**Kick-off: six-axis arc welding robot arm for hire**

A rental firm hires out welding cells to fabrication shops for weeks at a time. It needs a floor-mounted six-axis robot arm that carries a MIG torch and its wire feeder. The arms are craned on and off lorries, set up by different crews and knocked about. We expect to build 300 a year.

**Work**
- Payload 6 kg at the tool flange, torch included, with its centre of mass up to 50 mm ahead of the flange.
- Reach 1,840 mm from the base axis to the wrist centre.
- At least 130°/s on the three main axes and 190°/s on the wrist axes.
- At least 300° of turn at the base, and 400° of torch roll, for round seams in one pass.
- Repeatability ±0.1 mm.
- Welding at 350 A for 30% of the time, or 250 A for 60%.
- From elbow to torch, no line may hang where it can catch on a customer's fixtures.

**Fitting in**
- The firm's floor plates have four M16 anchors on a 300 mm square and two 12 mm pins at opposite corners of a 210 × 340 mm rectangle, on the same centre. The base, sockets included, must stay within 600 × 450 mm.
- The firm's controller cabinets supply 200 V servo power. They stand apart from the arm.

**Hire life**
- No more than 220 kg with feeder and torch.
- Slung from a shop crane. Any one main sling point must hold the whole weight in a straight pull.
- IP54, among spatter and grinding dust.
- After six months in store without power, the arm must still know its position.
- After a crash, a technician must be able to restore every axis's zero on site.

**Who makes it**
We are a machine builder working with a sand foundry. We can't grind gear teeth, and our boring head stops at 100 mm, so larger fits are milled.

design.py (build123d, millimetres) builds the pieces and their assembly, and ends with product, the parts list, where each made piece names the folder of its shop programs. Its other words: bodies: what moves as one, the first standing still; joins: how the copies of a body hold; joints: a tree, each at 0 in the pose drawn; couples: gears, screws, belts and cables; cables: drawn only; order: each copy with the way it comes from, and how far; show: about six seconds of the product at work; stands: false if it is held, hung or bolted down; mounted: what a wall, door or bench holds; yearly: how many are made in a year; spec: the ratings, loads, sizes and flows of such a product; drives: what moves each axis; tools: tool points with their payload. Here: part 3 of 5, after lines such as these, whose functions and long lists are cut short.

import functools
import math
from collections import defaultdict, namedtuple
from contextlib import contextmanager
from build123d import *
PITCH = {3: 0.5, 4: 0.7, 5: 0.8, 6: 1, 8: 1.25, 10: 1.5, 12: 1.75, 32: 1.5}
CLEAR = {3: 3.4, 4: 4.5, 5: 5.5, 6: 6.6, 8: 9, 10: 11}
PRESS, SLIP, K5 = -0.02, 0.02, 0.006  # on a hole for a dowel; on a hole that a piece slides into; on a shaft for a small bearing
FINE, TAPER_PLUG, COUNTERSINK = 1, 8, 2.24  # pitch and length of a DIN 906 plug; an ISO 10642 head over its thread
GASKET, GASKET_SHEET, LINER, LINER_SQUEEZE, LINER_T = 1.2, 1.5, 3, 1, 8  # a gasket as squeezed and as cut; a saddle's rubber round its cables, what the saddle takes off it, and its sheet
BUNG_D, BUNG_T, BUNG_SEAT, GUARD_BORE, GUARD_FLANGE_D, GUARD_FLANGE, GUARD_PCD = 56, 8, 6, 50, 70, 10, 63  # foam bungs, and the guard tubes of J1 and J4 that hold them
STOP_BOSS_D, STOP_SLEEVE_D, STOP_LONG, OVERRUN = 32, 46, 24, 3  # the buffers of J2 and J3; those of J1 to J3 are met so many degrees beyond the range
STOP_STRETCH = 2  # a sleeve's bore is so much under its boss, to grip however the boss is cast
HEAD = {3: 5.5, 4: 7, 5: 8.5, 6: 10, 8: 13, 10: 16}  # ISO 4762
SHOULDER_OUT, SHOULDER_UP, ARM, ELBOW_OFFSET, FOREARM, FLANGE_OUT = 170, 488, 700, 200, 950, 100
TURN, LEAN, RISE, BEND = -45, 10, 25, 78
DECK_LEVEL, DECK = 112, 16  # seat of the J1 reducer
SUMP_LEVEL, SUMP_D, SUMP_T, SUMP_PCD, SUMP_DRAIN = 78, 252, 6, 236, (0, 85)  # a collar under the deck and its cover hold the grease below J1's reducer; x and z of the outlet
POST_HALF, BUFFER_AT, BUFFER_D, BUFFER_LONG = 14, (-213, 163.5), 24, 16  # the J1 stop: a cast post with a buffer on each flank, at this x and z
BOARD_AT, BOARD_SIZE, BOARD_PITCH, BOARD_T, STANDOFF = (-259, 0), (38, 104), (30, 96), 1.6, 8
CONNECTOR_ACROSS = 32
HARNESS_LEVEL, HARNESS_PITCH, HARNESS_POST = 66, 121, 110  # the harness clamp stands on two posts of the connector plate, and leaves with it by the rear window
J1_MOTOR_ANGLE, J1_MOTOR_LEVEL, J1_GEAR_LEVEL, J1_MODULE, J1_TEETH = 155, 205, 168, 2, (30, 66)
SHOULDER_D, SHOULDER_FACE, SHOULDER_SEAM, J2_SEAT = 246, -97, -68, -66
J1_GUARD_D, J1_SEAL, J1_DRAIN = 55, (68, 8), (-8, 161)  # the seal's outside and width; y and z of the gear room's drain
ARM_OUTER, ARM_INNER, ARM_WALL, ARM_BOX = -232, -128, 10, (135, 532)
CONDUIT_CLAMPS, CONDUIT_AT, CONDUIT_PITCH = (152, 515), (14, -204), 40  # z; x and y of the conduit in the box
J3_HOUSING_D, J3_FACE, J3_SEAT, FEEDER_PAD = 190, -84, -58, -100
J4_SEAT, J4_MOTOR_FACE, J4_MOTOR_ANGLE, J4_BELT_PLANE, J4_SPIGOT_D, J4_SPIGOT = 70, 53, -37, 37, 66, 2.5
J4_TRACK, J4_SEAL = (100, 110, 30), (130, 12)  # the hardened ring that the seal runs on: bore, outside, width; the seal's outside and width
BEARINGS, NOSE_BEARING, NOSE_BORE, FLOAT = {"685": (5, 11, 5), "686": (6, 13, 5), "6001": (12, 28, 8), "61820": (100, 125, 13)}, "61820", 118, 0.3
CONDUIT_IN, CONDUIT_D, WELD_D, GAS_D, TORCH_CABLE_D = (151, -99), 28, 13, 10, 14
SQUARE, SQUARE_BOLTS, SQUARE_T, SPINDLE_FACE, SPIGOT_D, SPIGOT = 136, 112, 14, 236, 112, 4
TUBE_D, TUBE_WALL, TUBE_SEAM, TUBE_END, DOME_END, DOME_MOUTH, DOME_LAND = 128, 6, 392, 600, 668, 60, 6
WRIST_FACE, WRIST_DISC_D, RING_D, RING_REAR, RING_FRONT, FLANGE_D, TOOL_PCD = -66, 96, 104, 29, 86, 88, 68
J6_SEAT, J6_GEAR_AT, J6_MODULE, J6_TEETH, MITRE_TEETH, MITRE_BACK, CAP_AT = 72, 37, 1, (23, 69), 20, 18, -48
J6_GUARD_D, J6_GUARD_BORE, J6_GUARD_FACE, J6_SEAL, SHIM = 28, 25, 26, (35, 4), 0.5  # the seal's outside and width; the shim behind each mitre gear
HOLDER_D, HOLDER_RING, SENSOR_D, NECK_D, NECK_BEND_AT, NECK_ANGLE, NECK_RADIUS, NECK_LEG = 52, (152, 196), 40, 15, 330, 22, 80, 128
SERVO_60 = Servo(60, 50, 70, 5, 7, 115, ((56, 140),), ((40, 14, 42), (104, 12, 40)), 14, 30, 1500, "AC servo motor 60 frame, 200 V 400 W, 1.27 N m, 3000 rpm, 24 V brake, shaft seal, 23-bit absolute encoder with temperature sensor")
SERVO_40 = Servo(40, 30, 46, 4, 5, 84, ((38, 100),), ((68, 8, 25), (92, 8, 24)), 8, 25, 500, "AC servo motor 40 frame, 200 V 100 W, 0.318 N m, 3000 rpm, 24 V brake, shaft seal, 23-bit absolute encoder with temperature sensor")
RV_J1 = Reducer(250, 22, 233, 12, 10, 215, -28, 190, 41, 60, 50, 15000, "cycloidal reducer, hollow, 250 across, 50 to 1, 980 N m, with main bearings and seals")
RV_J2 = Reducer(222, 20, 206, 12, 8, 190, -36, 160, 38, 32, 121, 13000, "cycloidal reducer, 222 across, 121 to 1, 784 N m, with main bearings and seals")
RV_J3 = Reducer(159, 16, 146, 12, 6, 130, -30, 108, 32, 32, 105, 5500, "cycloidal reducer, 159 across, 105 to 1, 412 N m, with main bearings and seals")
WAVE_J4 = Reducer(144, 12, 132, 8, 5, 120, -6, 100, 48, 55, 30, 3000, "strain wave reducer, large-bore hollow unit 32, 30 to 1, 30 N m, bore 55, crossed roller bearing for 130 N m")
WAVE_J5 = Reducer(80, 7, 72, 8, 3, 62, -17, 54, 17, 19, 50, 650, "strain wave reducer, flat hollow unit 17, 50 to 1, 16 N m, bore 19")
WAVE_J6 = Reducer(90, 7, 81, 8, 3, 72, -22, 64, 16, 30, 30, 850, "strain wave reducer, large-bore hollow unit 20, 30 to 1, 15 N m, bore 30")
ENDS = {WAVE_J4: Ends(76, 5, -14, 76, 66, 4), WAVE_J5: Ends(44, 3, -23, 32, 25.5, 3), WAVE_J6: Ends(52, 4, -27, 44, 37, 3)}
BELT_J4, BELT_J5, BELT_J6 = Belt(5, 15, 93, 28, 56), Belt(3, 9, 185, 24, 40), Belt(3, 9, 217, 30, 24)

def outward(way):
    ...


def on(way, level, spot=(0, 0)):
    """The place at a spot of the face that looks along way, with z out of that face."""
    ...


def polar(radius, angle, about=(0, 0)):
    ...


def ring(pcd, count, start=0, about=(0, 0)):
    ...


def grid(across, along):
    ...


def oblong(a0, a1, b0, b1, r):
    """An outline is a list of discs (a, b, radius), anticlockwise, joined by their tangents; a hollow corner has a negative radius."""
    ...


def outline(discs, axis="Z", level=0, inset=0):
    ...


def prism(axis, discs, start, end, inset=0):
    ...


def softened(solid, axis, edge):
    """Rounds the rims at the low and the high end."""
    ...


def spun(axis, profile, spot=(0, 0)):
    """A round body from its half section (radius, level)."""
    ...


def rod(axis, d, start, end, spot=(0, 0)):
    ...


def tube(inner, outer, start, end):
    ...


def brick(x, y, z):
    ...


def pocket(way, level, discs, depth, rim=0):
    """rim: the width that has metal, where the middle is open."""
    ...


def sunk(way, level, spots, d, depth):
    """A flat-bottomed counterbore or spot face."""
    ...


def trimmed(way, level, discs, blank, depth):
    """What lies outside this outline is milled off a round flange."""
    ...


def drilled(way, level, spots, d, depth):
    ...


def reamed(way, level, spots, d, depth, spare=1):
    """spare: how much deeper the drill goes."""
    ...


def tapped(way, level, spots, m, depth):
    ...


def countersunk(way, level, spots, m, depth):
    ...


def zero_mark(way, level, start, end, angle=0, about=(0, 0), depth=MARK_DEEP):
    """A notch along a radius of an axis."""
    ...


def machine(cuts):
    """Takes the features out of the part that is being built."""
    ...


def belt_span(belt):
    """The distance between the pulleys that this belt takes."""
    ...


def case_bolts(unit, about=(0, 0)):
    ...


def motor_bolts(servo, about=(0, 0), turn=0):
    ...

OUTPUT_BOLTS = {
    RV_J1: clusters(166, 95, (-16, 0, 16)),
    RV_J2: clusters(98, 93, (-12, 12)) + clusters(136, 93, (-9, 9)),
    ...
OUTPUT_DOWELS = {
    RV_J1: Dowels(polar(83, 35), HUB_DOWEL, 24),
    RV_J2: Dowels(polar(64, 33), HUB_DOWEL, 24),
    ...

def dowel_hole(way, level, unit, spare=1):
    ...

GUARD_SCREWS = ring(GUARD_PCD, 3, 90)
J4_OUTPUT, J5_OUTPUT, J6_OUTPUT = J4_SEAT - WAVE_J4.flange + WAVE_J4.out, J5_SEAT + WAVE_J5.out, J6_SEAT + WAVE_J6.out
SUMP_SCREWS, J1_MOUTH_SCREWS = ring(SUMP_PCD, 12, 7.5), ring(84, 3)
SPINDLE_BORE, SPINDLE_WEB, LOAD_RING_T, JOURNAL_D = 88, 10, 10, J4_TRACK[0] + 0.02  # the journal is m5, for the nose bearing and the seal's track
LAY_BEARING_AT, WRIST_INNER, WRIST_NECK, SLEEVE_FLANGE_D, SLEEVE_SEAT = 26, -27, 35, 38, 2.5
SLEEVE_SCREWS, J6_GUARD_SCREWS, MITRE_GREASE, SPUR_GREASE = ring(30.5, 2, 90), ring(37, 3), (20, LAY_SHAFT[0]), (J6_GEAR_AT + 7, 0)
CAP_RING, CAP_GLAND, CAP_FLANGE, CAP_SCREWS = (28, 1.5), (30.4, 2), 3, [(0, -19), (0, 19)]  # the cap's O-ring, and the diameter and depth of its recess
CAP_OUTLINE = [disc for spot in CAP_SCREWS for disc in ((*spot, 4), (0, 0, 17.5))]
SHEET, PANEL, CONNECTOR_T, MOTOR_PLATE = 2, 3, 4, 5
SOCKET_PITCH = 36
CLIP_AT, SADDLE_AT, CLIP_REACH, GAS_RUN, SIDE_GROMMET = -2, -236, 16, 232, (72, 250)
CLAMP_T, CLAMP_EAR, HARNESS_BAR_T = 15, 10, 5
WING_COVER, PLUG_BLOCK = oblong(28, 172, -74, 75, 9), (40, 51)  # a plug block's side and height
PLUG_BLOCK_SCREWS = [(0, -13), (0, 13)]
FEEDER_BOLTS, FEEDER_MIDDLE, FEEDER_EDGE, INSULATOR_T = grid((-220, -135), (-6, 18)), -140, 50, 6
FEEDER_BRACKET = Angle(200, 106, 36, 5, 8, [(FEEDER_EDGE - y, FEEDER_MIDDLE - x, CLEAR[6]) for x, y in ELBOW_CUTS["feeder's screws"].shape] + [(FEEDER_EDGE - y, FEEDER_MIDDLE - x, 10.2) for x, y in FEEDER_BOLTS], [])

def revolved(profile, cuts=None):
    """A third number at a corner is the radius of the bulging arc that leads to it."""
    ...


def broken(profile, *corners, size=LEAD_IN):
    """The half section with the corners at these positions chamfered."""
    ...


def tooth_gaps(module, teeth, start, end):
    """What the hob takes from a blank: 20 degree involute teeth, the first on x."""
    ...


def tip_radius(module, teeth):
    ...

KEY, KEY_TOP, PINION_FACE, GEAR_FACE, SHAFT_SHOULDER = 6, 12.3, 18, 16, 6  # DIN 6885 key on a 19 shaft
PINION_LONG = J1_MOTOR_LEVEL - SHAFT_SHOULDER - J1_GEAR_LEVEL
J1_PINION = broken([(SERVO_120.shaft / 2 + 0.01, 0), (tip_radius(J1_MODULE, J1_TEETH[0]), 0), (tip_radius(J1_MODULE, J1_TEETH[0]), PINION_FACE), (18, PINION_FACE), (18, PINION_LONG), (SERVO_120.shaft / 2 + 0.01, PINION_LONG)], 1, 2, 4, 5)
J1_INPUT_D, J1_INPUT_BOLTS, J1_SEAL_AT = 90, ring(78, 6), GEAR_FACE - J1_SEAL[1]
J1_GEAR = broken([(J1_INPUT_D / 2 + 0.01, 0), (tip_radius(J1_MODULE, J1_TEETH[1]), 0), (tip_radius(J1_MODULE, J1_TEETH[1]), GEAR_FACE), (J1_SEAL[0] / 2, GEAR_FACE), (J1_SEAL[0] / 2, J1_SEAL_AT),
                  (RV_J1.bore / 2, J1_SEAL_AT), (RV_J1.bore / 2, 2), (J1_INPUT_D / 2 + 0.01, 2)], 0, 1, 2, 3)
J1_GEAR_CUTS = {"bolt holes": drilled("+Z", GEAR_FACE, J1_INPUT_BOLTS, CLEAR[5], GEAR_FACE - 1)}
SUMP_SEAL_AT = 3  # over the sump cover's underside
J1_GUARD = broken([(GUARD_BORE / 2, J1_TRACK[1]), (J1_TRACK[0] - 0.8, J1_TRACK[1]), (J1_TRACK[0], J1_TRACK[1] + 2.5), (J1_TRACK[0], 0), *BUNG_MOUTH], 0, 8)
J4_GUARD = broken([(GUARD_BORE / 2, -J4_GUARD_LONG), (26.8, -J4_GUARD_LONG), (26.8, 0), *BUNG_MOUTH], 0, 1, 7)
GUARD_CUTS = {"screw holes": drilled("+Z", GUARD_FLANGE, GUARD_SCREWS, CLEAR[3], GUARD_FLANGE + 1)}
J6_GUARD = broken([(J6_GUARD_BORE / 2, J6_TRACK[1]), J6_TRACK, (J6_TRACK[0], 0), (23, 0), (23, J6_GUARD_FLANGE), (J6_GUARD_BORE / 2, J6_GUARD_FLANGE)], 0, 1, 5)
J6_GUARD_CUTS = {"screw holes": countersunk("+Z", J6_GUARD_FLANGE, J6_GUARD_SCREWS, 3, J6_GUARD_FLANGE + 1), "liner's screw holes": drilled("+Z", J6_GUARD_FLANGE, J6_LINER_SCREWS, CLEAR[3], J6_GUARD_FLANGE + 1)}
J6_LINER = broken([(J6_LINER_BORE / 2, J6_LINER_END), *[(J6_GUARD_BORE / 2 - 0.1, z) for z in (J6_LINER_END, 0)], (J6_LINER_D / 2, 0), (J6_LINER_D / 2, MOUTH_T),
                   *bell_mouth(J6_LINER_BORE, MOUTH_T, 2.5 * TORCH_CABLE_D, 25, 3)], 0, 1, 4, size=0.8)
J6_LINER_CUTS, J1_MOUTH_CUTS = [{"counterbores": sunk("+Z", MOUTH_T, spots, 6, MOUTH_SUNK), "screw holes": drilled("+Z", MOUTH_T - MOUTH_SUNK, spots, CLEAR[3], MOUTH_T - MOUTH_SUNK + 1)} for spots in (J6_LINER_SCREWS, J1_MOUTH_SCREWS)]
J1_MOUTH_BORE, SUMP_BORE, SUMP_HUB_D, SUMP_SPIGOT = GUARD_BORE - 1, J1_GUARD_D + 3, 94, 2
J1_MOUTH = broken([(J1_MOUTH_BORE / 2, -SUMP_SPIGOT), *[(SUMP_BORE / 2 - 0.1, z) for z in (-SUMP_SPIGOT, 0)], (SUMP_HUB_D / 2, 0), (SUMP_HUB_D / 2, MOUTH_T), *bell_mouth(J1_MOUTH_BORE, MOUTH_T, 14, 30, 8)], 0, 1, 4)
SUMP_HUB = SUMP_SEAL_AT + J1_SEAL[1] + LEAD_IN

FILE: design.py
SUMP_COVER = broken([(SUMP_BORE / 2, 0), (SUMP_D / 2, 0), (SUMP_D / 2, SUMP_T), *[(RV_J1.pilot / 2 - 0.03, SUMP_T + z) for z in (0, SUMP_SPIGOT)], (SUMP_HUB_D / 2, SUMP_T + SUMP_SPIGOT), (SUMP_HUB_D / 2, SUMP_HUB),
                     (J1_SEAL[0] / 2, SUMP_HUB), (J1_SEAL[0] / 2, SUMP_SEAL_AT), (SUMP_BORE / 2, SUMP_SEAL_AT)], 0, 1, 4, 7)

SUMP_CUTS = {"screw holes": drilled("-Z", 0, SUMP_SCREWS, CLEAR[5], SUMP_T + 1), "mouth's screws": tapped("-Z", 0, J1_MOUTH_SCREWS, 3, 7)}
CENTRING_RING = broken([(SPIGOT_D / 2 - 4, 0), (SPIGOT_D / 2 - 0.02, 0), (SPIGOT_D / 2 - 0.02, 2 * SPIGOT + 1.8), (SPIGOT_D / 2 - 4, 2 * SPIGOT + 1.8)], 0, 1, 2, 3)
LOAD_RING = broken([(30, 0), (SPINDLE_BORE / 2 - 0.2, 0), (SPINDLE_BORE / 2 - 0.2, LOAD_RING_T), (30, LOAD_RING_T)], 0, 1, 2, 3)
LOAD_RING_CUTS = {"bolt holes": drilled("+Z", LOAD_RING_T, OUTPUT_BOLTS[WAVE_J4], CLEAR[5], LOAD_RING_T + 1)}
SLEEVE_LONG, DRIVE_D, DRIVE_FLAT, DRIVE_FLAT_AT, DRIVE_SHAFT = 51, 6 + K5, 20, 2.55, (7, 85)  # the shaft's ends, from the mitre gears' apex; the end washer seats on it, not on the bearings
SEAT_686, SEAT_685 = (13 + SLIP) / 2, (11 + SLIP) / 2
MITRE_SCREW_AT = 14.5
MITRE_FLAT = {"mitre gear's flat": pocket("+X", DRIVE_FLAT_AT + 1, oblong(-8, 8, MITRE_SCREW_AT - 3, MITRE_SCREW_AT + 2.6, 2.5), 1)}
SLEEVE_AT, SLEEVE_FLANGE = J5_OUTPUT + 3, (3 - SLEEVE_SEAT, 2.9)  # the flange stays 0.1 under the J5 reducer's face
DRIVE_SEAL, DRIVE_SEAL_AT = (6, 10, 2), 11.5  # shaft, outside and width of the lip seal behind the inner bearing, and the shoulder that backs it
SLEEVE = broken([(7.6, SLEEVE_FLANGE[0]), *[(SLEEVE_FLANGE_D / 2 - 0.01, z) for z in SLEEVE_FLANGE], (9, SLEEVE_FLANGE[1]), (9, SLEEVE_LONG), (SEAT_686, SLEEVE_LONG), (SEAT_686, SLEEVE_LONG - 5),
                 (5.5, SLEEVE_LONG - 5), (5.5, SLEEVE_LONG - 6), (4, SLEEVE_LONG - 6), (4, DRIVE_SEAL_AT), (DRIVE_SEAL[1] / 2, DRIVE_SEAL_AT), (DRIVE_SEAL[1] / 2, 9),
                 (5.5, 8), (SEAT_686, 8), (SEAT_686, 3), (7.6, 3)], 1, 4, 5, 15, size=0.3)
SLEEVE_CUTS = {"screw holes": countersunk("+Z", SLEEVE_FLANGE[1], SLEEVE_SCREWS, 3, SLEEVE_SEAT + 1)}
DRIVE_SHAFT_CUTS = MITRE_FLAT | {"pulley's flat": pocket("+X", DRIVE_FLAT_AT + 1, oblong(-8, 8, DRIVE_SHAFT[1] - DRIVE_FLAT, DRIVE_SHAFT[1] + 6, 4), 1), "end screw": tapped("+Z", DRIVE_SHAFT[1], [(0, 0)], 3, 8)}
LAY_TEETH = (J6_GEAR_AT, J6_GEAR_AT + 9.5)
LAY_SEATS = [((5 + K5) / 2, -24, -19), (DRIVE_D / 2, -19, MITRE_BACK), ((12 + K5) / 2, MITRE_BACK, LAY_BEARING_AT + 8)]  # radius, from, to: rear bearing, mitre gear, front bearing
LAY = broken([(0, LAY_SEATS[0][1]), *[(r, z) for r, *ends in LAY_SEATS for z in ends], (7.5, LAY_BEARING_AT + 8), (7.5, LAY_TEETH[0]),
              (tip_radius(J6_MODULE, J6_TEETH[0]), LAY_TEETH[0]), (tip_radius(J6_MODULE, J6_TEETH[0]), LAY_TEETH[1]), (0, LAY_TEETH[1])], 1, 5, 10, size=0.3)
CAP_BLANK = 47
LAY_CAP = broken([(0, CAP_AT - CAP_FLANGE), (CAP_BLANK / 2, CAP_AT - CAP_FLANGE), (CAP_BLANK / 2, CAP_AT), (13.99, CAP_AT), (13.99, -19), (SEAT_685, -19), (SEAT_685, -24), (4.5, -24), (4.5, -26), (0, -26)], 1, 4, 5, size=0.4)
LAY_CAP_CUTS = {"flange": trimmed("-Z", CAP_AT - CAP_FLANGE, CAP_OUTLINE, CAP_BLANK, CAP_FLANGE + 0.5), "screw holes": drilled("-Z", CAP_AT - CAP_FLANGE, CAP_SCREWS, CLEAR[3], CAP_FLANGE + 1)}
J6_INPUT_BOLTS, J6_GEAR_FACE = ring(ENDS[WAVE_J6].end_pcd, 4), 10
J6_GEAR = broken([(J6_GUARD_D / 2 + 0.5, 0), (tip_radius(J6_MODULE, J6_TEETH[1]), 0), (tip_radius(J6_MODULE, J6_TEETH[1]), J6_GEAR_FACE), (ENDS[WAVE_J6].end_d / 2 + 0.02, J6_GEAR_FACE), (ENDS[WAVE_J6].end_d / 2 + 0.02, 8), (J6_GUARD_D / 2 + 0.5, 8)], 1, 2, 3, size=0.3)
J6_GEAR_CUTS = {"counterbores": sunk("-Z", 0, J6_INPUT_BOLTS, 6, 3.5), "bolt holes": drilled("-Z", 3.5, J6_INPUT_BOLTS, CLEAR[3], 5.5)}
J6_SEAL_FLOOR, J6_SHIELD = J6_OUTPUT + J6_SEAL[1] + 0.2, 1.5  # a lip before the seal keeps spatter off it
TOOL_FLANGE = broken([(WAVE_J6.out_d / 2 + 0.01, RING_FRONT + 0.5), (FLANGE_D / 2, RING_FRONT + 0.5), (FLANGE_D / 2, FLANGE_OUT), (19, FLANGE_OUT), (19, J6_SEAL_FLOOR + J6_SHIELD), (J6_GUARD_D / 2 + 0.5, J6_SEAL_FLOOR + J6_SHIELD),
                      (J6_GUARD_D / 2 + 0.5, J6_SEAL_FLOOR), (J6_SEAL[0] / 2, J6_SEAL_FLOOR), (J6_SEAL[0] / 2, J6_OUTPUT), (WAVE_J6.out_d / 2 + 0.01, J6_OUTPUT)], 0, 1, 2, 3, 8)
TOOL_DOWELS = [polar(TOOL_PCD / 2, 270 + side * 22.5) for side in (-1, 1)]  # they stand in the holder, which so fits one way only
TOOL_FLANGE_CUTS = {
    "counterbores": sunk("+Z", FLANGE_OUT, OUTPUT_BOLTS[WAVE_J6], 7.6, 5),
    "bolt holes": drilled("+Z", FLANGE_OUT - 5, OUTPUT_BOLTS[WAVE_J6], CLEAR[4], 8),
    "tool's screws": tapped("+Z", FLANGE_OUT, ring(TOOL_PCD, 8), 4, 7.5),
    "tool's dowels": reamed("+Z", FLANGE_OUT, TOOL_DOWELS, 4 + SLIP, 6),
    "reducer's dowel": dowel_hole("-Z", J6_OUTPUT, WAVE_J6, spare=0),
    "J6 zero mark": zero_mark("+Z", FLANGE_OUT, FLANGE_D / 2 - 3, FLANGE_D / 2 + 8, depth=FLANGE_OUT - RING_FRONT),
}
HOLDER_BOLTS, SENSOR_SCREWS = [polar(TOOL_PCD / 2, a) for a in (225, 270, 315)], [(0, 165), (0, 184)]
HOLDER = broken([(SENSOR_D / 2 + 0.03, FLANGE_OUT), (39, FLANGE_OUT), (39, FLANGE_OUT + 6), (HOLDER_D / 2, FLANGE_OUT + 6), (HOLDER_D / 2, HOLDER_RING[1]), (SENSOR_D / 2 + 0.03, HOLDER_RING[1])], 2, 4, 5, size=1)
HOLDER_CUTS = {
    "window": pocket("+Y", 40, oblong(-48, 48, FLANGE_OUT - 12, HOLDER_RING[0], 9), 52),
    "bolt holes": drilled("-Z", FLANGE_OUT, HOLDER_BOLTS, CLEAR[4], 7),
    "dowels": reamed("-Z", FLANGE_OUT, TOOL_DOWELS, 4 + PRESS, 7),
    "spot faces": sunk("-X", -HOLDER_D / 2, SENSOR_SCREWS, 14, 1),
    "sensor's screw holes": countersunk("-X", -HOLDER_D / 2 + 1, SENSOR_SCREWS, 5, 7),  # the cones set the torch's roll
}


def make_j1_pinion():
    with BuildPart() as pinion:
        add(revolved(J1_PINION))
        add(tooth_gaps(J1_MODULE, J1_TEETH[0], 0, PINION_FACE), mode=Mode.SUBTRACT)
        add(brick((0, KEY_TOP), (-KEY / 2, KEY / 2), (0, PINION_LONG)), mode=Mode.SUBTRACT)
    return pinion.part


def make_j1_gear():
    with BuildPart() as gear:
        add(revolved(J1_GEAR, J1_GEAR_CUTS))
        add(tooth_gaps(J1_MODULE, J1_TEETH[1], 0, GEAR_FACE), mode=Mode.SUBTRACT)
    return gear.part


def make_j1_guard_tube():
    return revolved(J1_GUARD, GUARD_CUTS)


def make_sump_cover():
    return revolved(SUMP_COVER, SUMP_CUTS)


def make_j1_mouth():
    return revolved(J1_MOUTH, J1_MOUTH_CUTS)


def make_j4_guard_tube():
    return revolved(J4_GUARD, GUARD_CUTS)


def make_j6_guard_tube():
    return revolved(J6_GUARD, J6_GUARD_CUTS)


def make_j6_liner():
    return revolved(J6_LINER, J6_LINER_CUTS)


def make_centring_ring():
    return revolved(CENTRING_RING)


def make_load_ring():  # spreads the spindle's screws over the aluminium, and doubles the length that they stretch
    return revolved(LOAD_RING, LOAD_RING_CUTS)


def make_shaft_sleeve():
    return revolved(SLEEVE, SLEEVE_CUTS)


def make_drive_shaft():
    with BuildPart() as shaft:
        add(rod("Z", DRIVE_D, *DRIVE_SHAFT))
        machine(DRIVE_SHAFT_CUTS)
    return shaft.part


def make_lay_shaft():
    with BuildPart() as shaft:
        add(revolved(LAY, MITRE_FLAT))
        add(tooth_gaps(J6_MODULE, J6_TEETH[0], *LAY_TEETH), mode=Mode.SUBTRACT)
    return shaft.part


def make_lay_shaft_cap():
    return revolved(LAY_CAP, LAY_CAP_CUTS)


def make_j6_gear():
    with BuildPart() as gear:
        add(revolved(J6_GEAR, J6_GEAR_CUTS))
        add(tooth_gaps(J6_MODULE, J6_TEETH[1], 0, J6_GEAR_FACE), mode=Mode.SUBTRACT)
    return gear.part


def make_tool_flange():
    return revolved(TOOL_FLANGE, TOOL_FLANGE_CUTS)


def make_torch_holder():
    return revolved(HOLDER, HOLDER_CUTS)


# ---------------------------------------------------------------- Bought: servo motors. The flange's face lies on z = 0, the shaft points down, the plugs along y
def pins(spots, d, start, end):
    return [rod("Z", d, start, end, spot) for spot in spots]


def thread(d, start, end, spots=((0, 0),), male=False):
    return [{"male": male, "d": d, "pitch": PITCH[d], "from": [*spot, start], "to": [*spot, end]} for spot in spots]


def plug(z, d, start, end):
    return spun("Y", [(0, start), (0.42 * d, start), (0.42 * d, end - 0.6 * d), (d / 2, end - 0.6 * d), (d / 2, end - 0.1 * d), (0.4 * d, end), (0, end)], (0, z))


def servo_levels(servo):
    """Where the stator begins and ends, and where the brake does."""
    return [round(servo.length * share) for share in (0.16, 0.62, 0.74, 0.92)]


def make_servo_housing(servo):
    half, (front, rear, brake, back) = servo.frame / 2, servo_levels(servo)
    with BuildPart() as housing:
        add(prism("Z", oblong(-half, half, -half, half, servo.frame / 14), 0, servo.length))
        add(pins(ring(servo.pcd + HEAD[servo.bolt] * 0.6, 4, 45), HEAD[servo.bolt] * 1.75, servo.flange, servo.length), mode=Mode.SUBTRACT)  # room for the screws
        add(rod("Z", servo.pilot - 0.03, -min(4.5, servo.frame / 16), 0))
        for z, d, out in servo.plugs:  # power with brake, and encoder
            if z < servo.length:
                add([brick((-0.55 * d, 0.55 * d), (half - 1, half + d / 6), (z - 0.55 * d, z + 0.55 * d)), plug(z, d, half - 1, out)])
        add([rod("Z", 0.82 * servo.frame, front - 4, rear + 4), rod("Z", 0.7 * servo.frame, brake, back), rod("Z", servo.shaft + 6.1, -10, servo.length)], mode=Mode.SUBTRACT)
        add(pins(motor_bolts(servo), CLEAR[servo.bolt], 0, servo.flange), mode=Mode.SUBTRACT)
    return housing.part


def make_servo_stator(servo):
    front, rear, *_ = servo_levels(servo)
    return tube(0.5 * servo.frame, 0.82 * servo.frame, front, rear)


def make_servo_brake(servo):  # spring-applied
    *_, brake, back = servo_levels(servo)
    with BuildPart() as body:
        add(tube(servo.shaft + 7, 0.7 * servo.frame, brake, back))
        add(rod("Z", 0.56 * servo.frame, brake + 2, brake + 5), mode=Mode.SUBTRACT)  # room of the friction disc
    return body.part


def make_servo_encoder(servo):
    with BuildPart() as cap:
        for d, end in servo.steps:
            add(softened(rod("Z", d, servo.length, end), "Z", (0, servo.frame / 40)))
        add([plug(z, d, 0.3 * servo.frame, out) for z, d, out in servo.plugs if z > servo.length] + [rod("Z", 0.6 * servo.frame, servo.length, servo.length + 6)])
        add(rod("Z", 0.55 * servo.frame, servo.length, servo.length + 5), mode=Mode.SUBTRACT)
    return cap.part


def make_servo_rotor(servo):
    (front, rear, brake, _), r = servo_levels(servo), servo.shaft / 2
    with BuildPart() as rotor:
        add([rod("Z", servo.shaft, -servo.reach, 0), rod("Z", servo.shaft + 6, -SHAFT_SHOULDER, servo.length + 2)])
        add(rod("Z", 0.5 * servo.frame - 1, front + 2, rear - 2))  # magnets
        add([rod("Z", 0.54 * servo.frame, brake + 2.3, brake + 4.7), rod("Z", 0.48 * servo.frame, servo.length + 2, servo.length + 3)])  # brake disc, encoder disc
        if servo.shaft == 19:
            add(brick((0, KEY_TOP - 0.3), (-KEY / 2, KEY / 2), (-servo.reach + 2, -SHAFT_SHOULDER - 3)))
            add(rod("Z", 8, -servo.reach, -servo.reach + 22), mode=Mode.SUBTRACT)
        elif servo.shaft == 14:
            add(brick((-r - 2, 0), (-2.5, 2.5), (-servo.reach + 2, -SHAFT_SHOULDER - 2)))  # DIN 6885 key, 5 x 5
        else:
            add(brick((r - 0.5, r + 1), (-r, r), (-servo.reach, -SHAFT_SHOULDER - 1)), mode=Mode.SUBTRACT)  # flat for the set screw
    return rotor.part


# ---------------------------------------------------------------- Bought: cycloidal reducers
def rv_race(unit):
    """Outside and inside diameter of the main bearings, and the levels of the two discs."""
    middle = (unit.back + unit.out) / 2 - 3
    return unit.pilot - 12, unit.out_d - 6, (middle - 10.5, middle - 0.5), (middle + 0.5, middle + 10.5)


def rv_posts(unit):
    """The carrier's posts and its crankshafts, which pass through the discs."""
    start = math.degrees(math.atan2(*OUTPUT_BOLTS[unit][1][::-1]))
    posts = (OUTPUT_BOLTS[unit], 17) if unit is RV_J1 else (ring(0.62 * unit.out_d, 3, 90), 0.22 * unit.out_d)
    return posts, (ring(0.62 * unit.out_d + 0.12 * unit.bore, 3, 30 + (start - 90) * (unit is RV_J1)), 0.16 * unit.out_d)


def rv_hollow(unit):
    return unit.bore + 10.2 if unit is RV_J1 else unit.bore - 1.8


def make_rv_case(unit):
    outer, inner, low, high = rv_race(unit)
    with BuildPart() as case:
        add([tube(outer, unit.pilot - 0.03, unit.back, 0), tube(outer, unit.d, 0, unit.flange), tube(outer, unit.pilot - 2, unit.flange, unit.out - 9)])
        add(tube(outer - 5, outer, low[0], high[1]))  # ring of pins
        add(pins(case_bolts(unit), CLEAR[unit.bolt], 0, unit.flange), mode=Mode.SUBTRACT)
    return case.part


def make_rv_bearings(unit):
    outer, inner, low, high = rv_race(unit)
    with BuildPart() as pair:
        add([tube(inner + 0.1, outer, unit.back + 2, low[0] - 1), tube(inner + 0.1, outer, high[1] + 1, unit.out - 9)])
    return pair.part


def make_rv_discs(unit):
    outer, _, *levels = rv_race(unit)
    with BuildPart() as discs:
        add([tube(rv_hollow(unit) + 4, outer - 5.6, *level) for level in levels])
        for (spots, d), play in zip(rv_posts(unit), (3, 0)):
            add(pins(spots, d + play, unit.back, unit.out), mode=Mode.SUBTRACT)
    return discs.part


RV_BOLT, RV_THREAD, RV_J1_SUNK = {RV_J2: 10, RV_J3: 8}, 18, -14


def dowel_seat(unit):
    spot, d, length = OUTPUT_DOWELS[unit]
    fit, deep = (SLIP, length / 2 + 0.5) if unit in ENDS else (PRESS, length / 2)
    return pins([spot], d + fit, unit.out - deep, unit.out)


def make_rv_carrier(unit):
    _, inner, low, high = rv_race(unit)
    with BuildPart() as carrier:
        add([tube(rv_hollow(unit), inner, unit.back + 2, low[0] - 0.5), tube(rv_hollow(unit), inner, high[1] + 0.5, unit.out - 8), tube(rv_hollow(unit), unit.out_d - 0.03, unit.out - 8, unit.out)])
        add([pin for spots, d in rv_posts(unit) for pin in pins(spots, d, low[0] - 1, high[1] + 1)])
        if unit is RV_J1:
            add(pins(OUTPUT_BOLTS[unit], CLEAR[10], unit.back, unit.out) + pins(OUTPUT_BOLTS[unit], 16.6, unit.back, RV_J1_SUNK), mode=Mode.SUBTRACT)
        else:
            add(pins(OUTPUT_BOLTS[unit], RV_BOLT[unit], unit.out - RV_THREAD, unit.out), mode=Mode.SUBTRACT)
        add(dowel_seat(unit), mode=Mode.SUBTRACT)
    return carrier.part


RV_STEM = {RV_J2: (J2_SEAT, 24), RV_J3: (J3_SEAT, 16)}  # the motor's face, the input gear's end


def make_rv_input(unit):
    with BuildPart() as gear:
        if unit is RV_J1:
            top = J1_GEAR_LEVEL + 2 - DECK_LEVEL
            add([tube(unit.bore, unit.bore + 10, unit.back + 4, unit.out + 1), tube(unit.bore, J1_INPUT_D, unit.out + 1, top)])
            add(pins(J1_INPUT_BOLTS, 5, top - 13, top), mode=Mode.SUBTRACT)
        else:
            face, end = RV_STEM[unit]
            add([spun("Z", [(9.51, face + SHAFT_SHOULDER), (13.6, face + SHAFT_SHOULDER), (15, face + SHAFT_SHOULDER + 3.5), (15, face + 36), (9.51, face + 36)]), tube(CLEAR[8], 30, face + 36, face + 48), tube(CLEAR[8], 24, face + 48, end)])
            add(brick((0, KEY_TOP), (-KEY / 2, KEY / 2), (face, face + 36)), mode=Mode.SUBTRACT)
    return gear.part


# ---------------------------------------------------------------- Bought: strain wave reducers
def wave_sizes(unit):
    """Radii of the hollow shaft and the flexspline, and the level at which the output ring begins."""
    return unit.bore / 2 + 2.5, unit.pilot / 2 - 8, unit.out - 14 - 10 * (unit is WAVE_J4)


def make_wave_housing(unit):
    (shaft, flex, step), body, race = wave_sizes(unit), unit.pilot / 2 - 0.015, unit.out_d / 2 + 0.1
    with BuildPart() as housing:
        add(spun("Z", [(shaft + 0.1, unit.back), (body, unit.back), (body, 0), (unit.d / 2, 0), (unit.d / 2, unit.flange), (body, unit.flange), (body, unit.out - 3), (race, unit.out - 3), (race, step - 0.3),
                       (flex + 0.2, step - 0.3), (flex + 0.2, unit.back + 4), (shaft + 0.1, unit.back + 4)]))
        add(pins(case_bolts(unit), CLEAR[unit.bolt], 0, unit.flange), mode=Mode.SUBTRACT)
    return housing.part


def make_wave_output(unit):
    (shaft, flex, step), rim = wave_sizes(unit), unit.out_d / 2 - 0.015
    with BuildPart() as output:
        add(spun("Z", [(shaft + 0.1, step), (flex - 0.8, step), (flex - 0.8, unit.back + 5), (flex, unit.back + 5), (flex, step), (rim, step), (rim, unit.out), (shaft + 0.1, unit.out)]))
        add(pins(OUTPUT_BOLTS[unit], ENDS[unit].out_bolt, unit.out - 12, unit.out) + dowel_seat(unit), mode=Mode.SUBTRACT)
        if unit is WAVE_J4:
            add(rod("Z", J4_SPIGOT_D, unit.out - J4_SPIGOT - 0.5, unit.out), mode=Mode.SUBTRACT)  # the spindle's pilot
    return output.part


def wave_input_thread(unit):
    return ring(ENDS[unit].end_pcd, 4), ENDS[unit].end_bolt, ENDS[unit].end, unit.back - 0.4


def make_wave_input(unit):
    shaft, flex, _ = wave_sizes(unit)
    spots, bolt, start, end = wave_input_thread(unit)
    with BuildPart() as generator:
        add([tube(unit.bore, ENDS[unit].end_d, start, end), tube(unit.bore, 2 * shaft, end, unit.out - 1 - J4_SPIGOT * (unit is WAVE_J4)), tube(2 * shaft, 2 * flex - 2, unit.back + 6, unit.back + 13)])
        add(pins(spots, bolt, start, end), mode=Mode.SUBTRACT)
    return generator.part


# ---------------------------------------------------------------- Bought: belts, pulleys, mitre gears, bearings and seals.
def belt_path(belt):
    """Pitch radii, the slant of the runs, and their length."""
    r1, r2 = belt.small * belt.pitch / math.tau, belt.large * belt.pitch / math.tau
    slant = math.asin((r1 - r2) / belt_span(belt))
    return r1, r2, slant, belt_span(belt) * math.cos(slant)


def make_belt(belt):
    """Round the motor's pulley at the origin and the driven one on x."""
    (r1, r2, slant, run), span, p = belt_path(belt), belt_span(belt), belt.pitch

    def spot(s, h):
        wrap = r2 * (math.pi - 2 * slant)
        if s < run + wrap:
            centre, r, turn, back = (span, r2, math.pi / 2 - slant - max(s - run, 0) / r2, max(run - s, 0))
        else:
            centre, r, turn, back = (0, r1, slant - math.pi / 2 - max(s - 2 * run - wrap, 0) / r1, max(2 * run + wrap - s, 0))
        return Vector(centre + (r + h) * math.cos(turn) - back * math.sin(turn), (r + h) * math.sin(turn) + back * math.cos(turn))
    teeth = [spot((k + 0.5 + u) * p, -h * p) for k in range(belt.teeth) for u, h in ((-0.28, 0.127), (-0.16, 0.5), (0.16, 0.5), (0.28, 0.127))]
    with BuildPart() as band:
        add(Solid.extrude(Face(outline([(0, 0, r1 + 0.27 * p), (span, 0, r2 + 0.27 * p)]), [Wire.make_polygon(teeth)]), (0, 0, belt.width)))
    return band.part


def belt_phases(belt):
    """How far each pulley is turned for its grooves to take the teeth."""
    r1, r2, slant, run = belt_path(belt)
    return 90 - math.degrees(slant) + 180 / belt.small, 90 - math.degrees(slant + (0.5 * belt.pitch - run) % belt.pitch / r2)


def pulley(belt, teeth, hub_d, hub):
    """Hub, inner flange, teeth and outer flange, with the hub on z = 0 and a groove on x."""
    p = belt.pitch
    r, face = teeth * p / math.tau - 0.14 * p, belt.width + 1
    rim = [polar(radius, 360 * k / teeth + math.degrees(u * p / r)) for k in range(teeth) for u, radius in ((-0.35, r), (-0.21, r - 0.42 * p), (0.21, r - 0.42 * p), (0.35, r))]
    return [rod("Z", hub_d, 0, hub), rod("Z", 2 * r + p + 1, hub, hub + 1), Solid.extrude(Face(Wire.make_polygon([(*spot, hub + 1) for spot in rim])), (0, 0, face)),
            rod("Z", 2 * r + p + 1, hub + 1 + face, hub + 2 + face)]


MOTOR_HUB, SET_SCREW = {SERVO_60: (24, 6), SERVO_40: (15, 7)}, 4  # hub diameter and length


def make_motor_pulley(belt, servo):
    d, hub = MOTOR_HUB[servo]
    with BuildPart() as wheel:
        add(pulley(belt, belt.small, d, hub))
        add([rod("Z", servo.shaft + 0.02, 0, 40), rod("X", 3, 0, d / 2, (0, hub / 2))], mode=Mode.SUBTRACT)
        if servo.shaft == 14:
            add(brick((-servo.shaft / 2 - 2.3, 0), (-2.51, 2.51), (0, 40)), mode=Mode.SUBTRACT)  # keyway
    return wheel.part


# The driven pulleys of J4 and J5 are centred on the end of a strain wave unit's hollow shaft: where that end lies in the pulley, how far it enters, and the grip of the screws
PULLEY_SEAT = {WAVE_J4: (3, 2, 10), WAVE_J5: (0, 3, 9)}


def make_input_pulley(belt, unit):
    """J4's has no outer flange, which its short belt does without."""
    (spots, bolt, *_), end_d, (face, pilot, grip) = wave_input_thread(unit), ENDS[unit].end_d, PULLEY_SEAT[unit]
    _, flange, teeth, outer_flange = pulley(belt, belt.large, end_d + 4, 1)
    with BuildPart() as wheel:
        add([flange, teeth])
        if unit is WAVE_J4:
            add(pins(spots, HEAD[bolt] + 0.4, face + grip, 40), mode=Mode.SUBTRACT)
        else:
            add([rod("Z", end_d + 6, face - pilot, 1), outer_flange])
            add(rod("Z", ENDS[unit].end_pcd + HEAD[bolt] + 0.5, face + grip, 40), mode=Mode.SUBTRACT)
        add([rod("Z", end_d + SLIP, face - pilot, face), rod("Z", unit.bore + 0.4, 0, 40), *pins(spots, CLEAR[bolt], 0, 40)], mode=Mode.SUBTRACT)
    return wheel.part


def make_drive_pulley():
    with BuildPart() as wheel:
        add(pulley(BELT_J6, BELT_J6.large, 8.2, 7))
        add(rod("Z", DRIVE_D + SLIP, 0, 30) & brick((-4, DRIVE_FLAT_AT + 0.02), (-4, 4), (0, 30)), mode=Mode.SUBTRACT)  # D-shaped bore
    return wheel.part


def make_mitre_gear():
    """Module 1; the pitch cone's apex is the origin."""
    flank = ((8.4, 5.9), (10, 4.1), (11.5, 1.5))  # radius and half angle of a tooth, 10 from the apex
    star = [polar(r, 360 * k / MITRE_TEETH + side * a) for k in range(MITRE_TEETH) for side in (-1, 1) for r, a in flank[::-side]]
    with BuildPart() as gear:
        add(Solid.make_loft([Wire.make_polygon([Vector(*spot, 10) * size for spot in star]) for size in (0.6, 1.2)], ruled=True))
        add(spun("Z", [(0, 7.6), (6.4, 7.6), (7.6, 6.4), (10.8, 9.2), (8.5, 11.5), (0, 11.5)]), mode=Mode.INTERSECT)
        add([rod("Z", 14, 11, MITRE_BACK - 1), rod("Z", 8.2, 11, MITRE_BACK - SHIM)])
        add([rod("Z", DRIVE_D + SLIP, 0, 20), rod("X", 3, 0, 8, (0, MITRE_SCREW_AT))], mode=Mode.SUBTRACT)
    return gear.part


def make_bearing_ring(size, inner):
    bore, outside, width = BEARINGS[size]
    split_d = bore + (0.5 if size == NOSE_BEARING else 0.32) * (outside - bore)
    low, high = (bore / 2, split_d / 2) if inner else (split_d / 2 + 0.2, outside / 2)
    return spun("Z", broken([(low, 0), (high, 0), (high, width), (low, width)], *((0, 3) if inner else (1, 2)), size=0.3))


def make_shaft_seal(shaft, outside, width):
    """The lip as it sits on the shaft; the rubber rim is 0.3 over its bore."""
    r, big, t = shaft / 2, (outside + 0.3) / 2, min(1.5, width / 4)
    return spun("Z", [(r + t, 0), (big, 0), (big, width), (big - t, width), (big - t, t), (r + 2 * t, t), (r + 2 * t, width - 1), (r, width - 1), (r, width - 1 - t)])


def make_o_ring(bore, cord):
    return Solid.make_torus((bore + cord) / 2, cord / 2)


def make_seal_track():
    """A needle bearing's inner ring, pressed on the spindle."""
    bore, outside, width = J4_TRACK
    return spun("Z", broken([(bore / 2, 0), (outside / 2, 0), (outside / 2, width), (bore / 2, width)], 0, 1, 2, 3, size=1))


# ---------------------------------------------------------------- Bought: fasteners and fittings
def socket(across, start, end):
    return Solid.extrude(Face(Wire.make_polygon([(*spot, start) for spot in ring(across / math.cos(math.pi / 6), 6)])), (0, 0, end - start))


@functools.cache
def make_screw(m, length):
    """ISO 4762."""
    r, head = m / 2, HEAD[m] / 2
    with BuildPart() as screw:
        add(spun("Z", [(0, -length), (r - 0.4, -length), (r, 0.4 - length), (r, 0), (head, 0), (head, 0.9 * m), (head - 0.1 * m, m), (0, m)]))
        add(socket({3: 2.5, 4: 3, 5: 4, 6: 5, 8: 6, 10: 8}[m], 0.45 * m, m), mode=Mode.SUBTRACT)
    return screw.part


def make_button_screw(m, length):
    """ISO 7380."""
    r, head, high = m / 2, {3: 2.85, 5: 4.75, 8: 7}[m], 0.55 * m
    dome = [(head * out, high * up) for out, up in ((1, 0), (1, 0.15), (0.9, 0.4), (0.7, 0.76), (0.4, 1), (0, 1))]
    with BuildPart() as screw:
        add(spun("Z", [(0, -length), (r - 0.4, -length), (r, 0.4 - length), (r, 0), *dome]))
        add(socket(0.6 * m, 0.2 * m, high), mode=Mode.SUBTRACT)
    return screw.part


def make_countersunk_screw(m, length):
    """ISO 10642."""
    r, head = m / 2, COUNTERSINK * m / 2
    with BuildPart() as screw:
        add(spun("Z", [(0, -length), (r - 0.4, -length), (r, 0.4 - length), (r, r - head), (head, 0), (0, 0)]))
        add(socket({3: 2, 5: 3}[m], -0.4 * m, 0), mode=Mode.SUBTRACT)
    return screw.part


def make_set_screw(m, length):
    with BuildPart() as screw:
        add(spun("Z", [(0, -length), (m / 2 - 0.4, -length), (m / 2, 0.4 - length), (m / 2, 0), (0, 0)]))
        add(socket(m / 2, -1.5, 0), mode=Mode.SUBTRACT)
    return screw.part


def make_lock_nut():
    """ISO 7040 M5."""
    with BuildPart() as nut:
        add([socket(8, 0, 4.7), spun("Z", [(0, 4.7), (3.75, 4.7), (3.2, 6.2), (0, 6.2)])])
        add(rod("Z", 5, 0, 6.2), mode=Mode.SUBTRACT)
    return nut.part


def make_ring_terminal():
    with BuildPart() as terminal:
        add([rod("Z", 12, 0, 1), brick((0, 14), (-2.8, 2.8), (0, 1)), rod("X", 6.7, 13, 26.5, (0, 2.8))])
        add([rod("Z", 6.4, 0, 1), rod("X", 4, 20, 26.5, (0, 2.8))], mode=Mode.SUBTRACT)
    return terminal.part


def make_dowel(d, length):
    return spun("Z", broken([(0, 0), (d / 2, 0), (d / 2, length), (0, length)], 1, 2, size=d / 10))


def make_diamond_pin(d, length):
    """The shank is m6. The head is e8, and bears on two lands only, which look along y."""
    r, half, land = d / 2, length / 2, 0.2 * d
    relieved = [(side * x, side * y, half) for side in (1, -1) for x, y in ((land / 2, -r), (0.8 * r, 0), (land / 2, r))]
    with BuildPart() as pin:
        add(make_dowel(d - 0.03, length))
        add(Solid.extrude(Face(Wire.make_polygon(relieved)), (0, 0, half)), mode=Mode.INTERSECT)
        add(make_dowel(d, length) & rod("Z", d + 1, 0, half))
    return pin.part


def make_screw_plug(m):
    with BuildPart() as bung:
        add(spun("Z", broken([(0, -10), (m / 2, -10), (m / 2, 0), (m - 1, 0), (m - 1, 4), (0, 4)], 1, 4)))
        add(socket(m / 2, 0, 4), mode=Mode.SUBTRACT)
    return bung.part


def make_taper_plug(m):
    """DIN 906; the taper is left out."""
    with BuildPart() as bung:
        add(spun("Z", broken([(0, -TAPER_PLUG), (m / 2, -TAPER_PLUG), (m / 2, 0), (0, 0)], 1)))
        add(socket(m / 2, -4, 0), mode=Mode.SUBTRACT)
    return bung.part


def make_grease_nipple():
    """DIN 71412 A, M6."""
    with BuildPart() as nipple:
        add([rod("Z", 6, -5.5, 0), socket(7, 0, 3), spun("Z", [(0, 3), (2.8, 3), (2.2, 6), (3.25, 7.8), (3.25, 8.5), (2, 10.5), (0, 10.5)])])
    return nipple.part


def make_standoff():
    with BuildPart() as post:
        add([socket(5.5, 0, STANDOFF), rod("Z", 3, -PANEL, 0)])
        add(rod("Z", 3, 2, STANDOFF), mode=Mode.SUBTRACT)
    return post.part


POST_THREAD = 12

def make_harness_post():
    with BuildPart() as post:
        add(socket(8, 0, HARNESS_POST))
        add([rod("Z", 5, z, z + POST_THREAD) for z in (0, HARNESS_POST - POST_THREAD)], mode=Mode.SUBTRACT)
    return post.part


def make_eye_bolt():
    """DIN 580 M10."""
    with BuildPart() as eye:
        add([rod("Z", 10, -17, 0), spun("Z", [(0, 0), (12.5, 0), (12.5, 4), (8, 9), (0, 9)])])
        add(Solid.make_torus(17.5, 5, Plane.XZ.shift_origin((0, 0, 22.6))))
    return eye.part


def make_buffer():
    with BuildPart() as buffer:
        add([softened(rod("Z", BUFFER_D, 0, BUFFER_LONG), "Z", (0, 3)), rod("Z", 8, -12, 0)])
    return buffer.part


def make_stop_sleeve():
    """As it is sold; it is stretched over its boss."""
    return softened(tube(STOP_BOSS_D - STOP_STRETCH, STOP_SLEEVE_D, 0, STOP_LONG), "Z", (0, 1.5))


def make_heavy_connector(along):
    half = along / 2
    with BuildPart() as housing:
        add([prism("Z", oblong(-half - 5, half + 5, -21.5, 21.5, 4), 0, 4), prism("Z", oblong(5 - half, half - 5, -18, 18, 4), 4, 28), prism("Z", oblong(9.5 - half, half - 9.5, -17, 17, 2), -18, 0)])
        add(prism("Z", oblong(4.5 - half, half - 4.5, -22, 22, 4), 14, 40))  # protective cap
        add([prism("Y", [(side * (half - 13.5), 16, 6), (side * (half + 2.5), 32, 4)], y, y + 2) for side in (-1, 1) for y in (-24, 22)])  # locking levers
        add(pins(grid((-half, half), (-CONNECTOR_ACROSS / 2, CONNECTOR_ACROSS / 2)), CLEAR[4], 0, 4), mode=Mode.SUBTRACT)
    return housing.part


def make_plug_block():
    half, high = PLUG_BLOCK[0] / 2, PLUG_BLOCK[1]
    with BuildPart() as block:
        add(prism("Z", oblong(-half, half, -half, half, 3), 0, high))
        add(pins(PLUG_BLOCK_SCREWS, 5, 0, 10), mode=Mode.SUBTRACT)
    return block.part


def make_welding_socket():
    with BuildPart() as body:
        add([prism("Z", [(0, -SOCKET_PITCH / 2, 5), (0, 0, 15), (0, SOCKET_PITCH / 2, 5), (0, 0, 15)], 0, 4), rod("Z", 22, -12, 0), rod("Z", 26, 4, 18), rod("Z", 20, 18, 48)])
        add([*pins([(0, -SOCKET_PITCH / 2), (0, SOCKET_PITCH / 2)], CLEAR[4], 0, 4), rod("Z", 13, 10, 48)], mode=Mode.SUBTRACT)
    return body.part


def make_conduit_gland():
    """M32 x 1.5; its claws hold the conduit. The two halves are drawn as one."""
    with BuildPart() as gland:
        add([rod("Z", 32, -10, 0), rod("Z", 39, 0, 15), socket(36, 15, 24)])
        add(rod("Z", CONDUIT_D, -10, 24), mode=Mode.SUBTRACT)
    return gland.part


def make_conduit_clamp():
    """Its foot lies on z = 0, and the conduit runs along y; the two halves are drawn as one."""
    rise, half = CONDUIT_AT[1] - ARM_OUTER - ARM_WALL, CONDUIT_PITCH / 2
    with BuildPart() as clamp:
        add(prism("Y", oblong(-half - 6, half + 6, 0, 2 * rise, 3), -10, 10))
        add(spun("Y", [(0, -10), (CONDUIT_D / 2 + 2, -10), (CONDUIT_D / 2, -6), (CONDUIT_D / 2, 6), (CONDUIT_D / 2 + 2, 10), (0, 10)], (0, rise)), mode=Mode.SUBTRACT)
        add(pins([(-half, 0), (half, 0)], 5, 0, 10), mode=Mode.SUBTRACT)
    return clamp.part


def make_grommet(hole, sheet):
    r = hole / 2
    return spun("Z", [(r - 2, -2), (r + 2.5, -2), (r + 2.5, 0), (r, 0), (r, sheet), (r + 2.5, sheet), (r + 2.5, sheet + 2), (r - 2, sheet + 2)])


def make_dome_bung():
    with BuildPart() as bung:
        add([make_grommet(DOME_MOUTH, DOME_LAND), tube(TORCH_CABLE_D, DOME_MOUTH - 2, DOME_LAND - 2, DOME_LAND)])
    return bung.part


def make_push_in_grommet(hole, squeeze=0.2):
    r = hole / 2
    return spun("Z", broken([(r - 1.5, -7), (r + squeeze, -7), (r + squeeze, 0), (r + 2.5, 0), (r + 2.5, 2.5), (r - 1.5, 2.5)], 1, 4, size=squeeze + 0.3))


MOTOR_LANES, WRIST_LANES = [((-4.5, -3.5), 8), ((4.5, -4.5), 5), ((-3.5, 5), 6), ((4.5, 4), 5)], grid((-3, 3), (-3, 3))  # of the leads of J3 and J4; of those of the wrist


def make_sealing_insert(hole, squeeze, leads):
    """A split grommet with a bore for each lead (spot, diameter); its seat squeezes the rubber by a tenth."""
    with BuildPart() as insert:
        add([make_push_in_grommet(hole, squeeze), rod("Z", hole - 2, -7, 2.5)])
        add([rod("Z", d, -7, 2.5, spot) for spot, d in leads], mode=Mode.SUBTRACT)
    return insert.part


def make_hose_saddle():
    """The hose runs along x."""
    with BuildPart() as clip:
        add([rod("X", GAS_D + 4.4, -7, 7, (0, GAS_D / 2 + 2.2)), brick((-7, 7), (-CLIP_REACH - 6, CLIP_REACH + 6), (0, 2))])
        add([rod("X", GAS_D + 0.4, -7, 7, (0, GAS_D / 2 + 2.2)), *pins([(0, -CLIP_REACH), (0, CLIP_REACH)], CLEAR[5], 0, 2)], mode=Mode.SUBTRACT)
    return clip.part


def make_hose_clip():
    """Screwed down at the origin; the hose runs along x."""
    with BuildPart() as clip:
        add([rod("X", GAS_D + 4.4, -6, 6, (CLIP_REACH, GAS_D / 2 + 2.2)), brick((-6, 6), (-6, CLIP_REACH), (0, 2))])
        add([rod("X", GAS_D + 0.4, -6, 6, (CLIP_REACH, GAS_D / 2 + 2.2)), rod("Z", CLEAR[5], 0, 2)], mode=Mode.SUBTRACT)
    return clip.part


# ---------------------------------------------------------------- Bought: wire feeder, in the elbow's coordinates; the wire runs along J4
FEEDER_FOOT, ROLLERS, KNOBS, FEEDER_OUTLET, FEEDER_MOTOR = FEEDER_PAD + FEEDER_BRACKET.t + INSULATOR_T, (-206, -164), (-250, -122), -58, (-178, -52)
ROLLS = grid(ROLLERS, (-15.3, 15.3))


def make_feeder_body():
    with BuildPart() as body:
        add(prism("Y", oblong(-235, -120, FEEDER_FOOT, -20, 6), -20, 30))
        add(prism("Y", oblong(-238, -130, -40, 34, 8), 10, 26))
        add([brick((-262, -228), (-12, 26), (-24, 12)), brick((-142, -104), (-12, 26), (-24, 12))])  # wire guides
        add([prism("Y", [(knob, 19, 5), (roller, 30, 6)], -10, 10.5) for knob, roller in zip(KNOBS, ROLLERS)])  # pressure arms
        add([rod("Z", 6, 10, 30, (x, 0)) for x in KNOBS])
        add([rod("Y", d, -7, end, spot) for spot in ROLLS for d, end in ((31, 7), (10, 12))] + pins(FEEDER_BOLTS, 6, FEEDER_FOOT, FEEDER_FOOT + 14), mode=Mode.SUBTRACT)
    return body.part


def make_feed_roll():
    return spun("Y", [(0, -6), (5, -6), (5, -5), (15, -5), (15, -1), (14, 0), (15, 1), (15, 6), (5, 6), (5, 12), (0, 12)])


def make_pressure_knob():
    return spun("Z", [(0, 30), (7, 30), (7, 44), (9, 46), (9, 71), (8, 72), (0, 72)])


def make_feeder_motor():
    return spun("Y", [(0, 30), (32, 30), (32, 135), (21, 135), (21, 155), (0, 155)], FEEDER_MOTOR)  # with its encoder


def make_gas_valve():
    return brick((-128, -106), (26, 52), (-16, 14))


def make_wire_inlet():
    return spun("X", [(1, -284), (6, -284), (6, -272), (8, -272), (8, -262), (1, -262)])


def make_torch_connector():
    return spun("X", [(1, -104), (12, -104), (12, -88), (18, -88), (18, -66), (10, FEEDER_OUTLET), (1, FEEDER_OUTLET)])


# ---------------------------------------------------------------- Bought: collision sensor and torch, along z of the tool flange
SENSOR_REAR = 140
NOZZLE = Pos(0, -NECK_RADIUS, NECK_BEND_AT) * Rot(NECK_ANGLE, 0, 0) * Pos(0, NECK_RADIUS, 0)  # where the neck's bend ends


def make_sensor():
    with BuildPart() as sensor:
        add(spun("Z", [(4, SENSOR_REAR), (11, SENSOR_REAR), (SENSOR_D / 2, SENSOR_REAR + 7), (SENSOR_D / 2, HOLDER_RING[1]), (23, HOLDER_RING[1]), (23, 211), (20, 214), (4, 214)]))
        add([rod("X", 5, -SENSOR_D / 2, -10, spot) for spot in SENSOR_SCREWS], mode=Mode.SUBTRACT)
    return sensor.part


def make_torch_body():
    with BuildPart() as body:
        add(spun("Z", [(4, 214), (19, 214), (19, 250), (17, 252), (17, 268), (12, 284), (4, 284)]))
        add(prism("X", oblong(10, 27, 224, 250, 4), -8, 8))  # clamp
        for spot in ((8, 230), (-4, 222), (-4, 240)):  # screw heads
            add(make_screw(3, 4).moved(on("-X", -17.5, spot)))
    return body.part


def make_torch_nut():
    with BuildPart() as nut:
        add(spun("Z", broken([(NECK_D / 2, 284), (13.5, 284), (13.5, 302), (10, 310), (NECK_D / 2, 310)], 1)))
        add(make_screw(3, 4).moved(on("-X", -12, (0, 294))))  # locks the neck
    return nut.part


def make_torch_neck():
    with BuildPart() as neck:
        add([tube(6, NECK_D, 284, NECK_BEND_AT), tube(6, NECK_D, 0, NECK_LEG - 80).moved(NOZZLE)])
        with BuildSketch(Plane.XY.offset(NECK_BEND_AT)):
            Circle(NECK_D / 2)
            Circle(3, mode=Mode.SUBTRACT)
        revolve(axis=Axis((0, -NECK_RADIUS, NECK_BEND_AT), (1, 0, 0)), revolution_arc=NECK_ANGLE)
    return neck.part


def make_torch_insulator():
    return tube(8, NECK_D + 1.5, NECK_LEG - 80, NECK_LEG - 68)


def make_gas_nozzle():
    return spun("Z", [(6, NECK_LEG - 68), (7.8, NECK_LEG - 68), (7.8, NECK_LEG - 12), (7, NECK_LEG), (6, NECK_LEG)])


def make_contact_tip():
    """M6, for 1.2 wire, on its holder, whose cross holes let the gas out."""
    with BuildPart() as tip:
        add(spun("Z", [(2.8, NECK_LEG - 80), (4, NECK_LEG - 80), (4, NECK_LEG - 66), (3.5, NECK_LEG - 64), (3.5, NECK_LEG - 10), (2.5, NECK_LEG - 2), (0.7, NECK_LEG - 2), (0.7, NECK_LEG - 50), (2.8, NECK_LEG - 52)]))
        add([rod(axis, 3, -5, 5, (0, NECK_LEG - 58)) for axis in "XY"], mode=Mode.SUBTRACT)
    return tip.part


def make_insulating_bush():
    return spun("Z", [(3.1, -FEEDER_BRACKET.t + 0.3), (5, -FEEDER_BRACKET.t + 0.3), (5, 0), (7, 0), (7, 2), (3.1, 2)])


BASE = Location()
TURRET = Rot(0, 0, TURN)
LOWER_ARM = TURRET * Pos(SHOULDER_OUT, 0, SHOULDER_UP) * Rot(0, -LEAN, 0)
ELBOW = LOWER_ARM * Pos(0, 0, ARM) * Rot(0, -RISE, 0) * Pos(0, 0, ELBOW_OFFSET)
WRIST = ELBOW * Pos(FOREARM, 0, 0) * Rot(0, BEND, 0)
LINKS = {"base": BASE, "turret": TURRET, "lower arm": LOWER_ARM, "elbow": ELBOW, "forearm": ELBOW, "wrist": WRIST, "flange": WRIST}
TOOL, FLIP = WRIST * on("+X", 0), Rot(180, 0, 0)


def spin(degrees):
    return Rot(0, 0, degrees)


def spot_of(place, *local):
    return [round(v, 3) for v in (place * Pos(*local)).position]


def heading(place, local=(0, 0, 1)):
    return [round(v, 6) for v in ((place * Pos(*local)).position - place.position).normalized()]


# ---------------------------------------------------------------- Building up: where each copy goes, on which body, and in what order
# Every screw is set with medium thread locker; those at the reducers and the forearm's flanges are of class 12.9. The A356 castings are T6.
# Where they clamp A356 or go into it, they are tightened to 2 N m (M3), 8 N m (M5), 13 N m (M6), 26 N m (M8) and 45 N m (M10), which keeps it under 165 MPa.
# The faces of the reducers, gears, guard tubes, shaft sleeve, sump cover and belt cover get liquid gasket, and "glue" on a bearing is retaining compound.
places, bodies, joins, order, named = defaultdict(list), defaultdict(list), [], [], {}
benches = [order]


def copy_of(piece, body, place):
    places[piece].append(place)
    bodies[body].append(f"{piece}-{len(places[piece])}")
    return bodies[body][-1]


def step(names, way=None, travel=30, **more):
    benches[-1].append({"put": names, **({"from": way, "travel": travel} if way else {}), **more})
    return names[0]


def fit(piece, body, place, side=1, travel=30, **more):
    """One copy, which comes along its own z from that side; side 0 begins a bench."""
    return step([copy_of(piece, body, place)], heading(place, (0, 0, side)) if side else None, travel, **more)


def fit_link(piece, body, way, travel):
    return step([copy_of(piece, body, LINKS[body])], heading(LINKS[body], outward(way)) if way else None, travel)


def fit_unit(parts, way=None, travel=30):
    """The parts (piece, body, place) of one bought unit."""
    names = [copy_of(*part) for part in parts]
    step(names, way, travel)
    return names


def fasten(piece, body, spots, length):
    return step([copy_of(piece, body, place) for place in spots], heading(spots[0]), length + 2)


def screws(body, place, spots, m, length):
    """Cap screws at these spots of a face, which is z = 0 of place."""
    return fasten(f"Screw M{m}x{length}", body, [place * Pos(*spot) for spot in spots], length)


def over(cut, grip, link):
    """The places of screws that go into tapped holes through so much."""
    return [link * on(cut.way, cut.level, spot) * Pos(0, 0, grip) for spot in cut.shape]


def screw_into(cut, body, grip, length, link=None):
    return fasten(f"Screw M{cut.size}x{length}", body, over(cut, grip, link or LINKS[body]), length)


def screw_through(cut, body, m, length, link=None):
    return fasten(f"Screw M{m}x{length}", body, over(cut, 0, link or LINKS[body]), length)


def countersunk_screws(cut, body, length, link):
    return fasten(f"Countersunk screw M{cut.size}x{length}", body, over(cut, 0, link), length)


def plug_ports(cuts, body, *names):
    for name in names:
        fasten(f"Taper plug M{cuts[name].size}", body, over(cuts[name], 0, LINKS[body]), TAPER_PLUG)


def press_in(piece, body, place, holder, side=1, travel=20):
    joins.append([fit(piece, body, place, side, travel), holder, "press"])


def output_dowel(unit, body, place, holder):
    """Pressed half way into its holder while that lies on the press table, a diamond pin with its relief toward the pilot; place is that of the reducer's output."""
    (x, y), d, length = OUTPUT_DOWELS[unit]
    middle = place * Pos(x, y, unit.out) * spin(math.degrees(math.atan2(y, x))) * (FLIP if unit in ENDS else Pos())
    press_in(f"{'Diamond pin' if unit in ENDS else 'Dowel'} {d}x{length}", body, middle * Pos(0, 0, -length / 2), holder, 1, length)


def guard_bung(axis, body, place):
    """Foam round the cables, under a ring on the screws of the guard tube, whose flange stands on z = 0."""
    press_in(f"{axis} bung", body, place * Pos(0, 0, GUARD_FLANGE - BUNG_SEAT - 1), f"{axis} guard tube-1", 1, 15)
    fit("Bung ring", body, place * Pos(0, 0, GUARD_FLANGE), 1, 10)
    screws(body, place * Pos(0, 0, GUARD_FLANGE + SHEET), GUARD_SCREWS, 3, 16)


def lined_saddle(kind, body, place, travel):
    """It stands on y = 0 of place, and its middle is z = 0."""
    parts = (("liner", -LINER_T), ("liner", 0), ("clamp", -CLAMP_T / 2))
    *liners, clamp = [step([copy_of(f"{kind} {part}", body, place * Pos(0, 0, z))], heading(place, (0, 1, 0)), travel) for part, z in parts]
    joins.extend([name, clamp, "glue"] for name in liners)


def lined_cradle(kind, body, place, count, thickness):
    """Begins a bench: the notch opens at y = 0 of place, and its middle is z = 0."""
    clamp = fit(f"{kind} clamp", body, place * Pos(0, 0, -CLAMP_T / 2), 0)
    for k in range(count):
        joins.append([step([copy_of(f"{kind} liner", body, place * Pos(0, 0, (k - count / 2) * thickness))], heading(place, (0, -1, 0))), clamp, "glue"])


def cover_screws(cut, body, grip, length=10, link=None):
    return fasten(f"Button screw M5x{length}", body, over(cut, grip, link or LINKS[body]), length)


def bolts_and_nuts(body, sheet, spots, grip):
    """Through a cover, whose inner face is z = 0 of sheet."""
    fasten("Button screw M5x12", body, [sheet * Pos(*spot, grip) for spot in spots], 12)
    fasten("Lock nut M5", body, [sheet * Pos(*spot) * FLIP for spot in spots], 8)


WASHER_T, WASHER_M5 = 1.6, 1
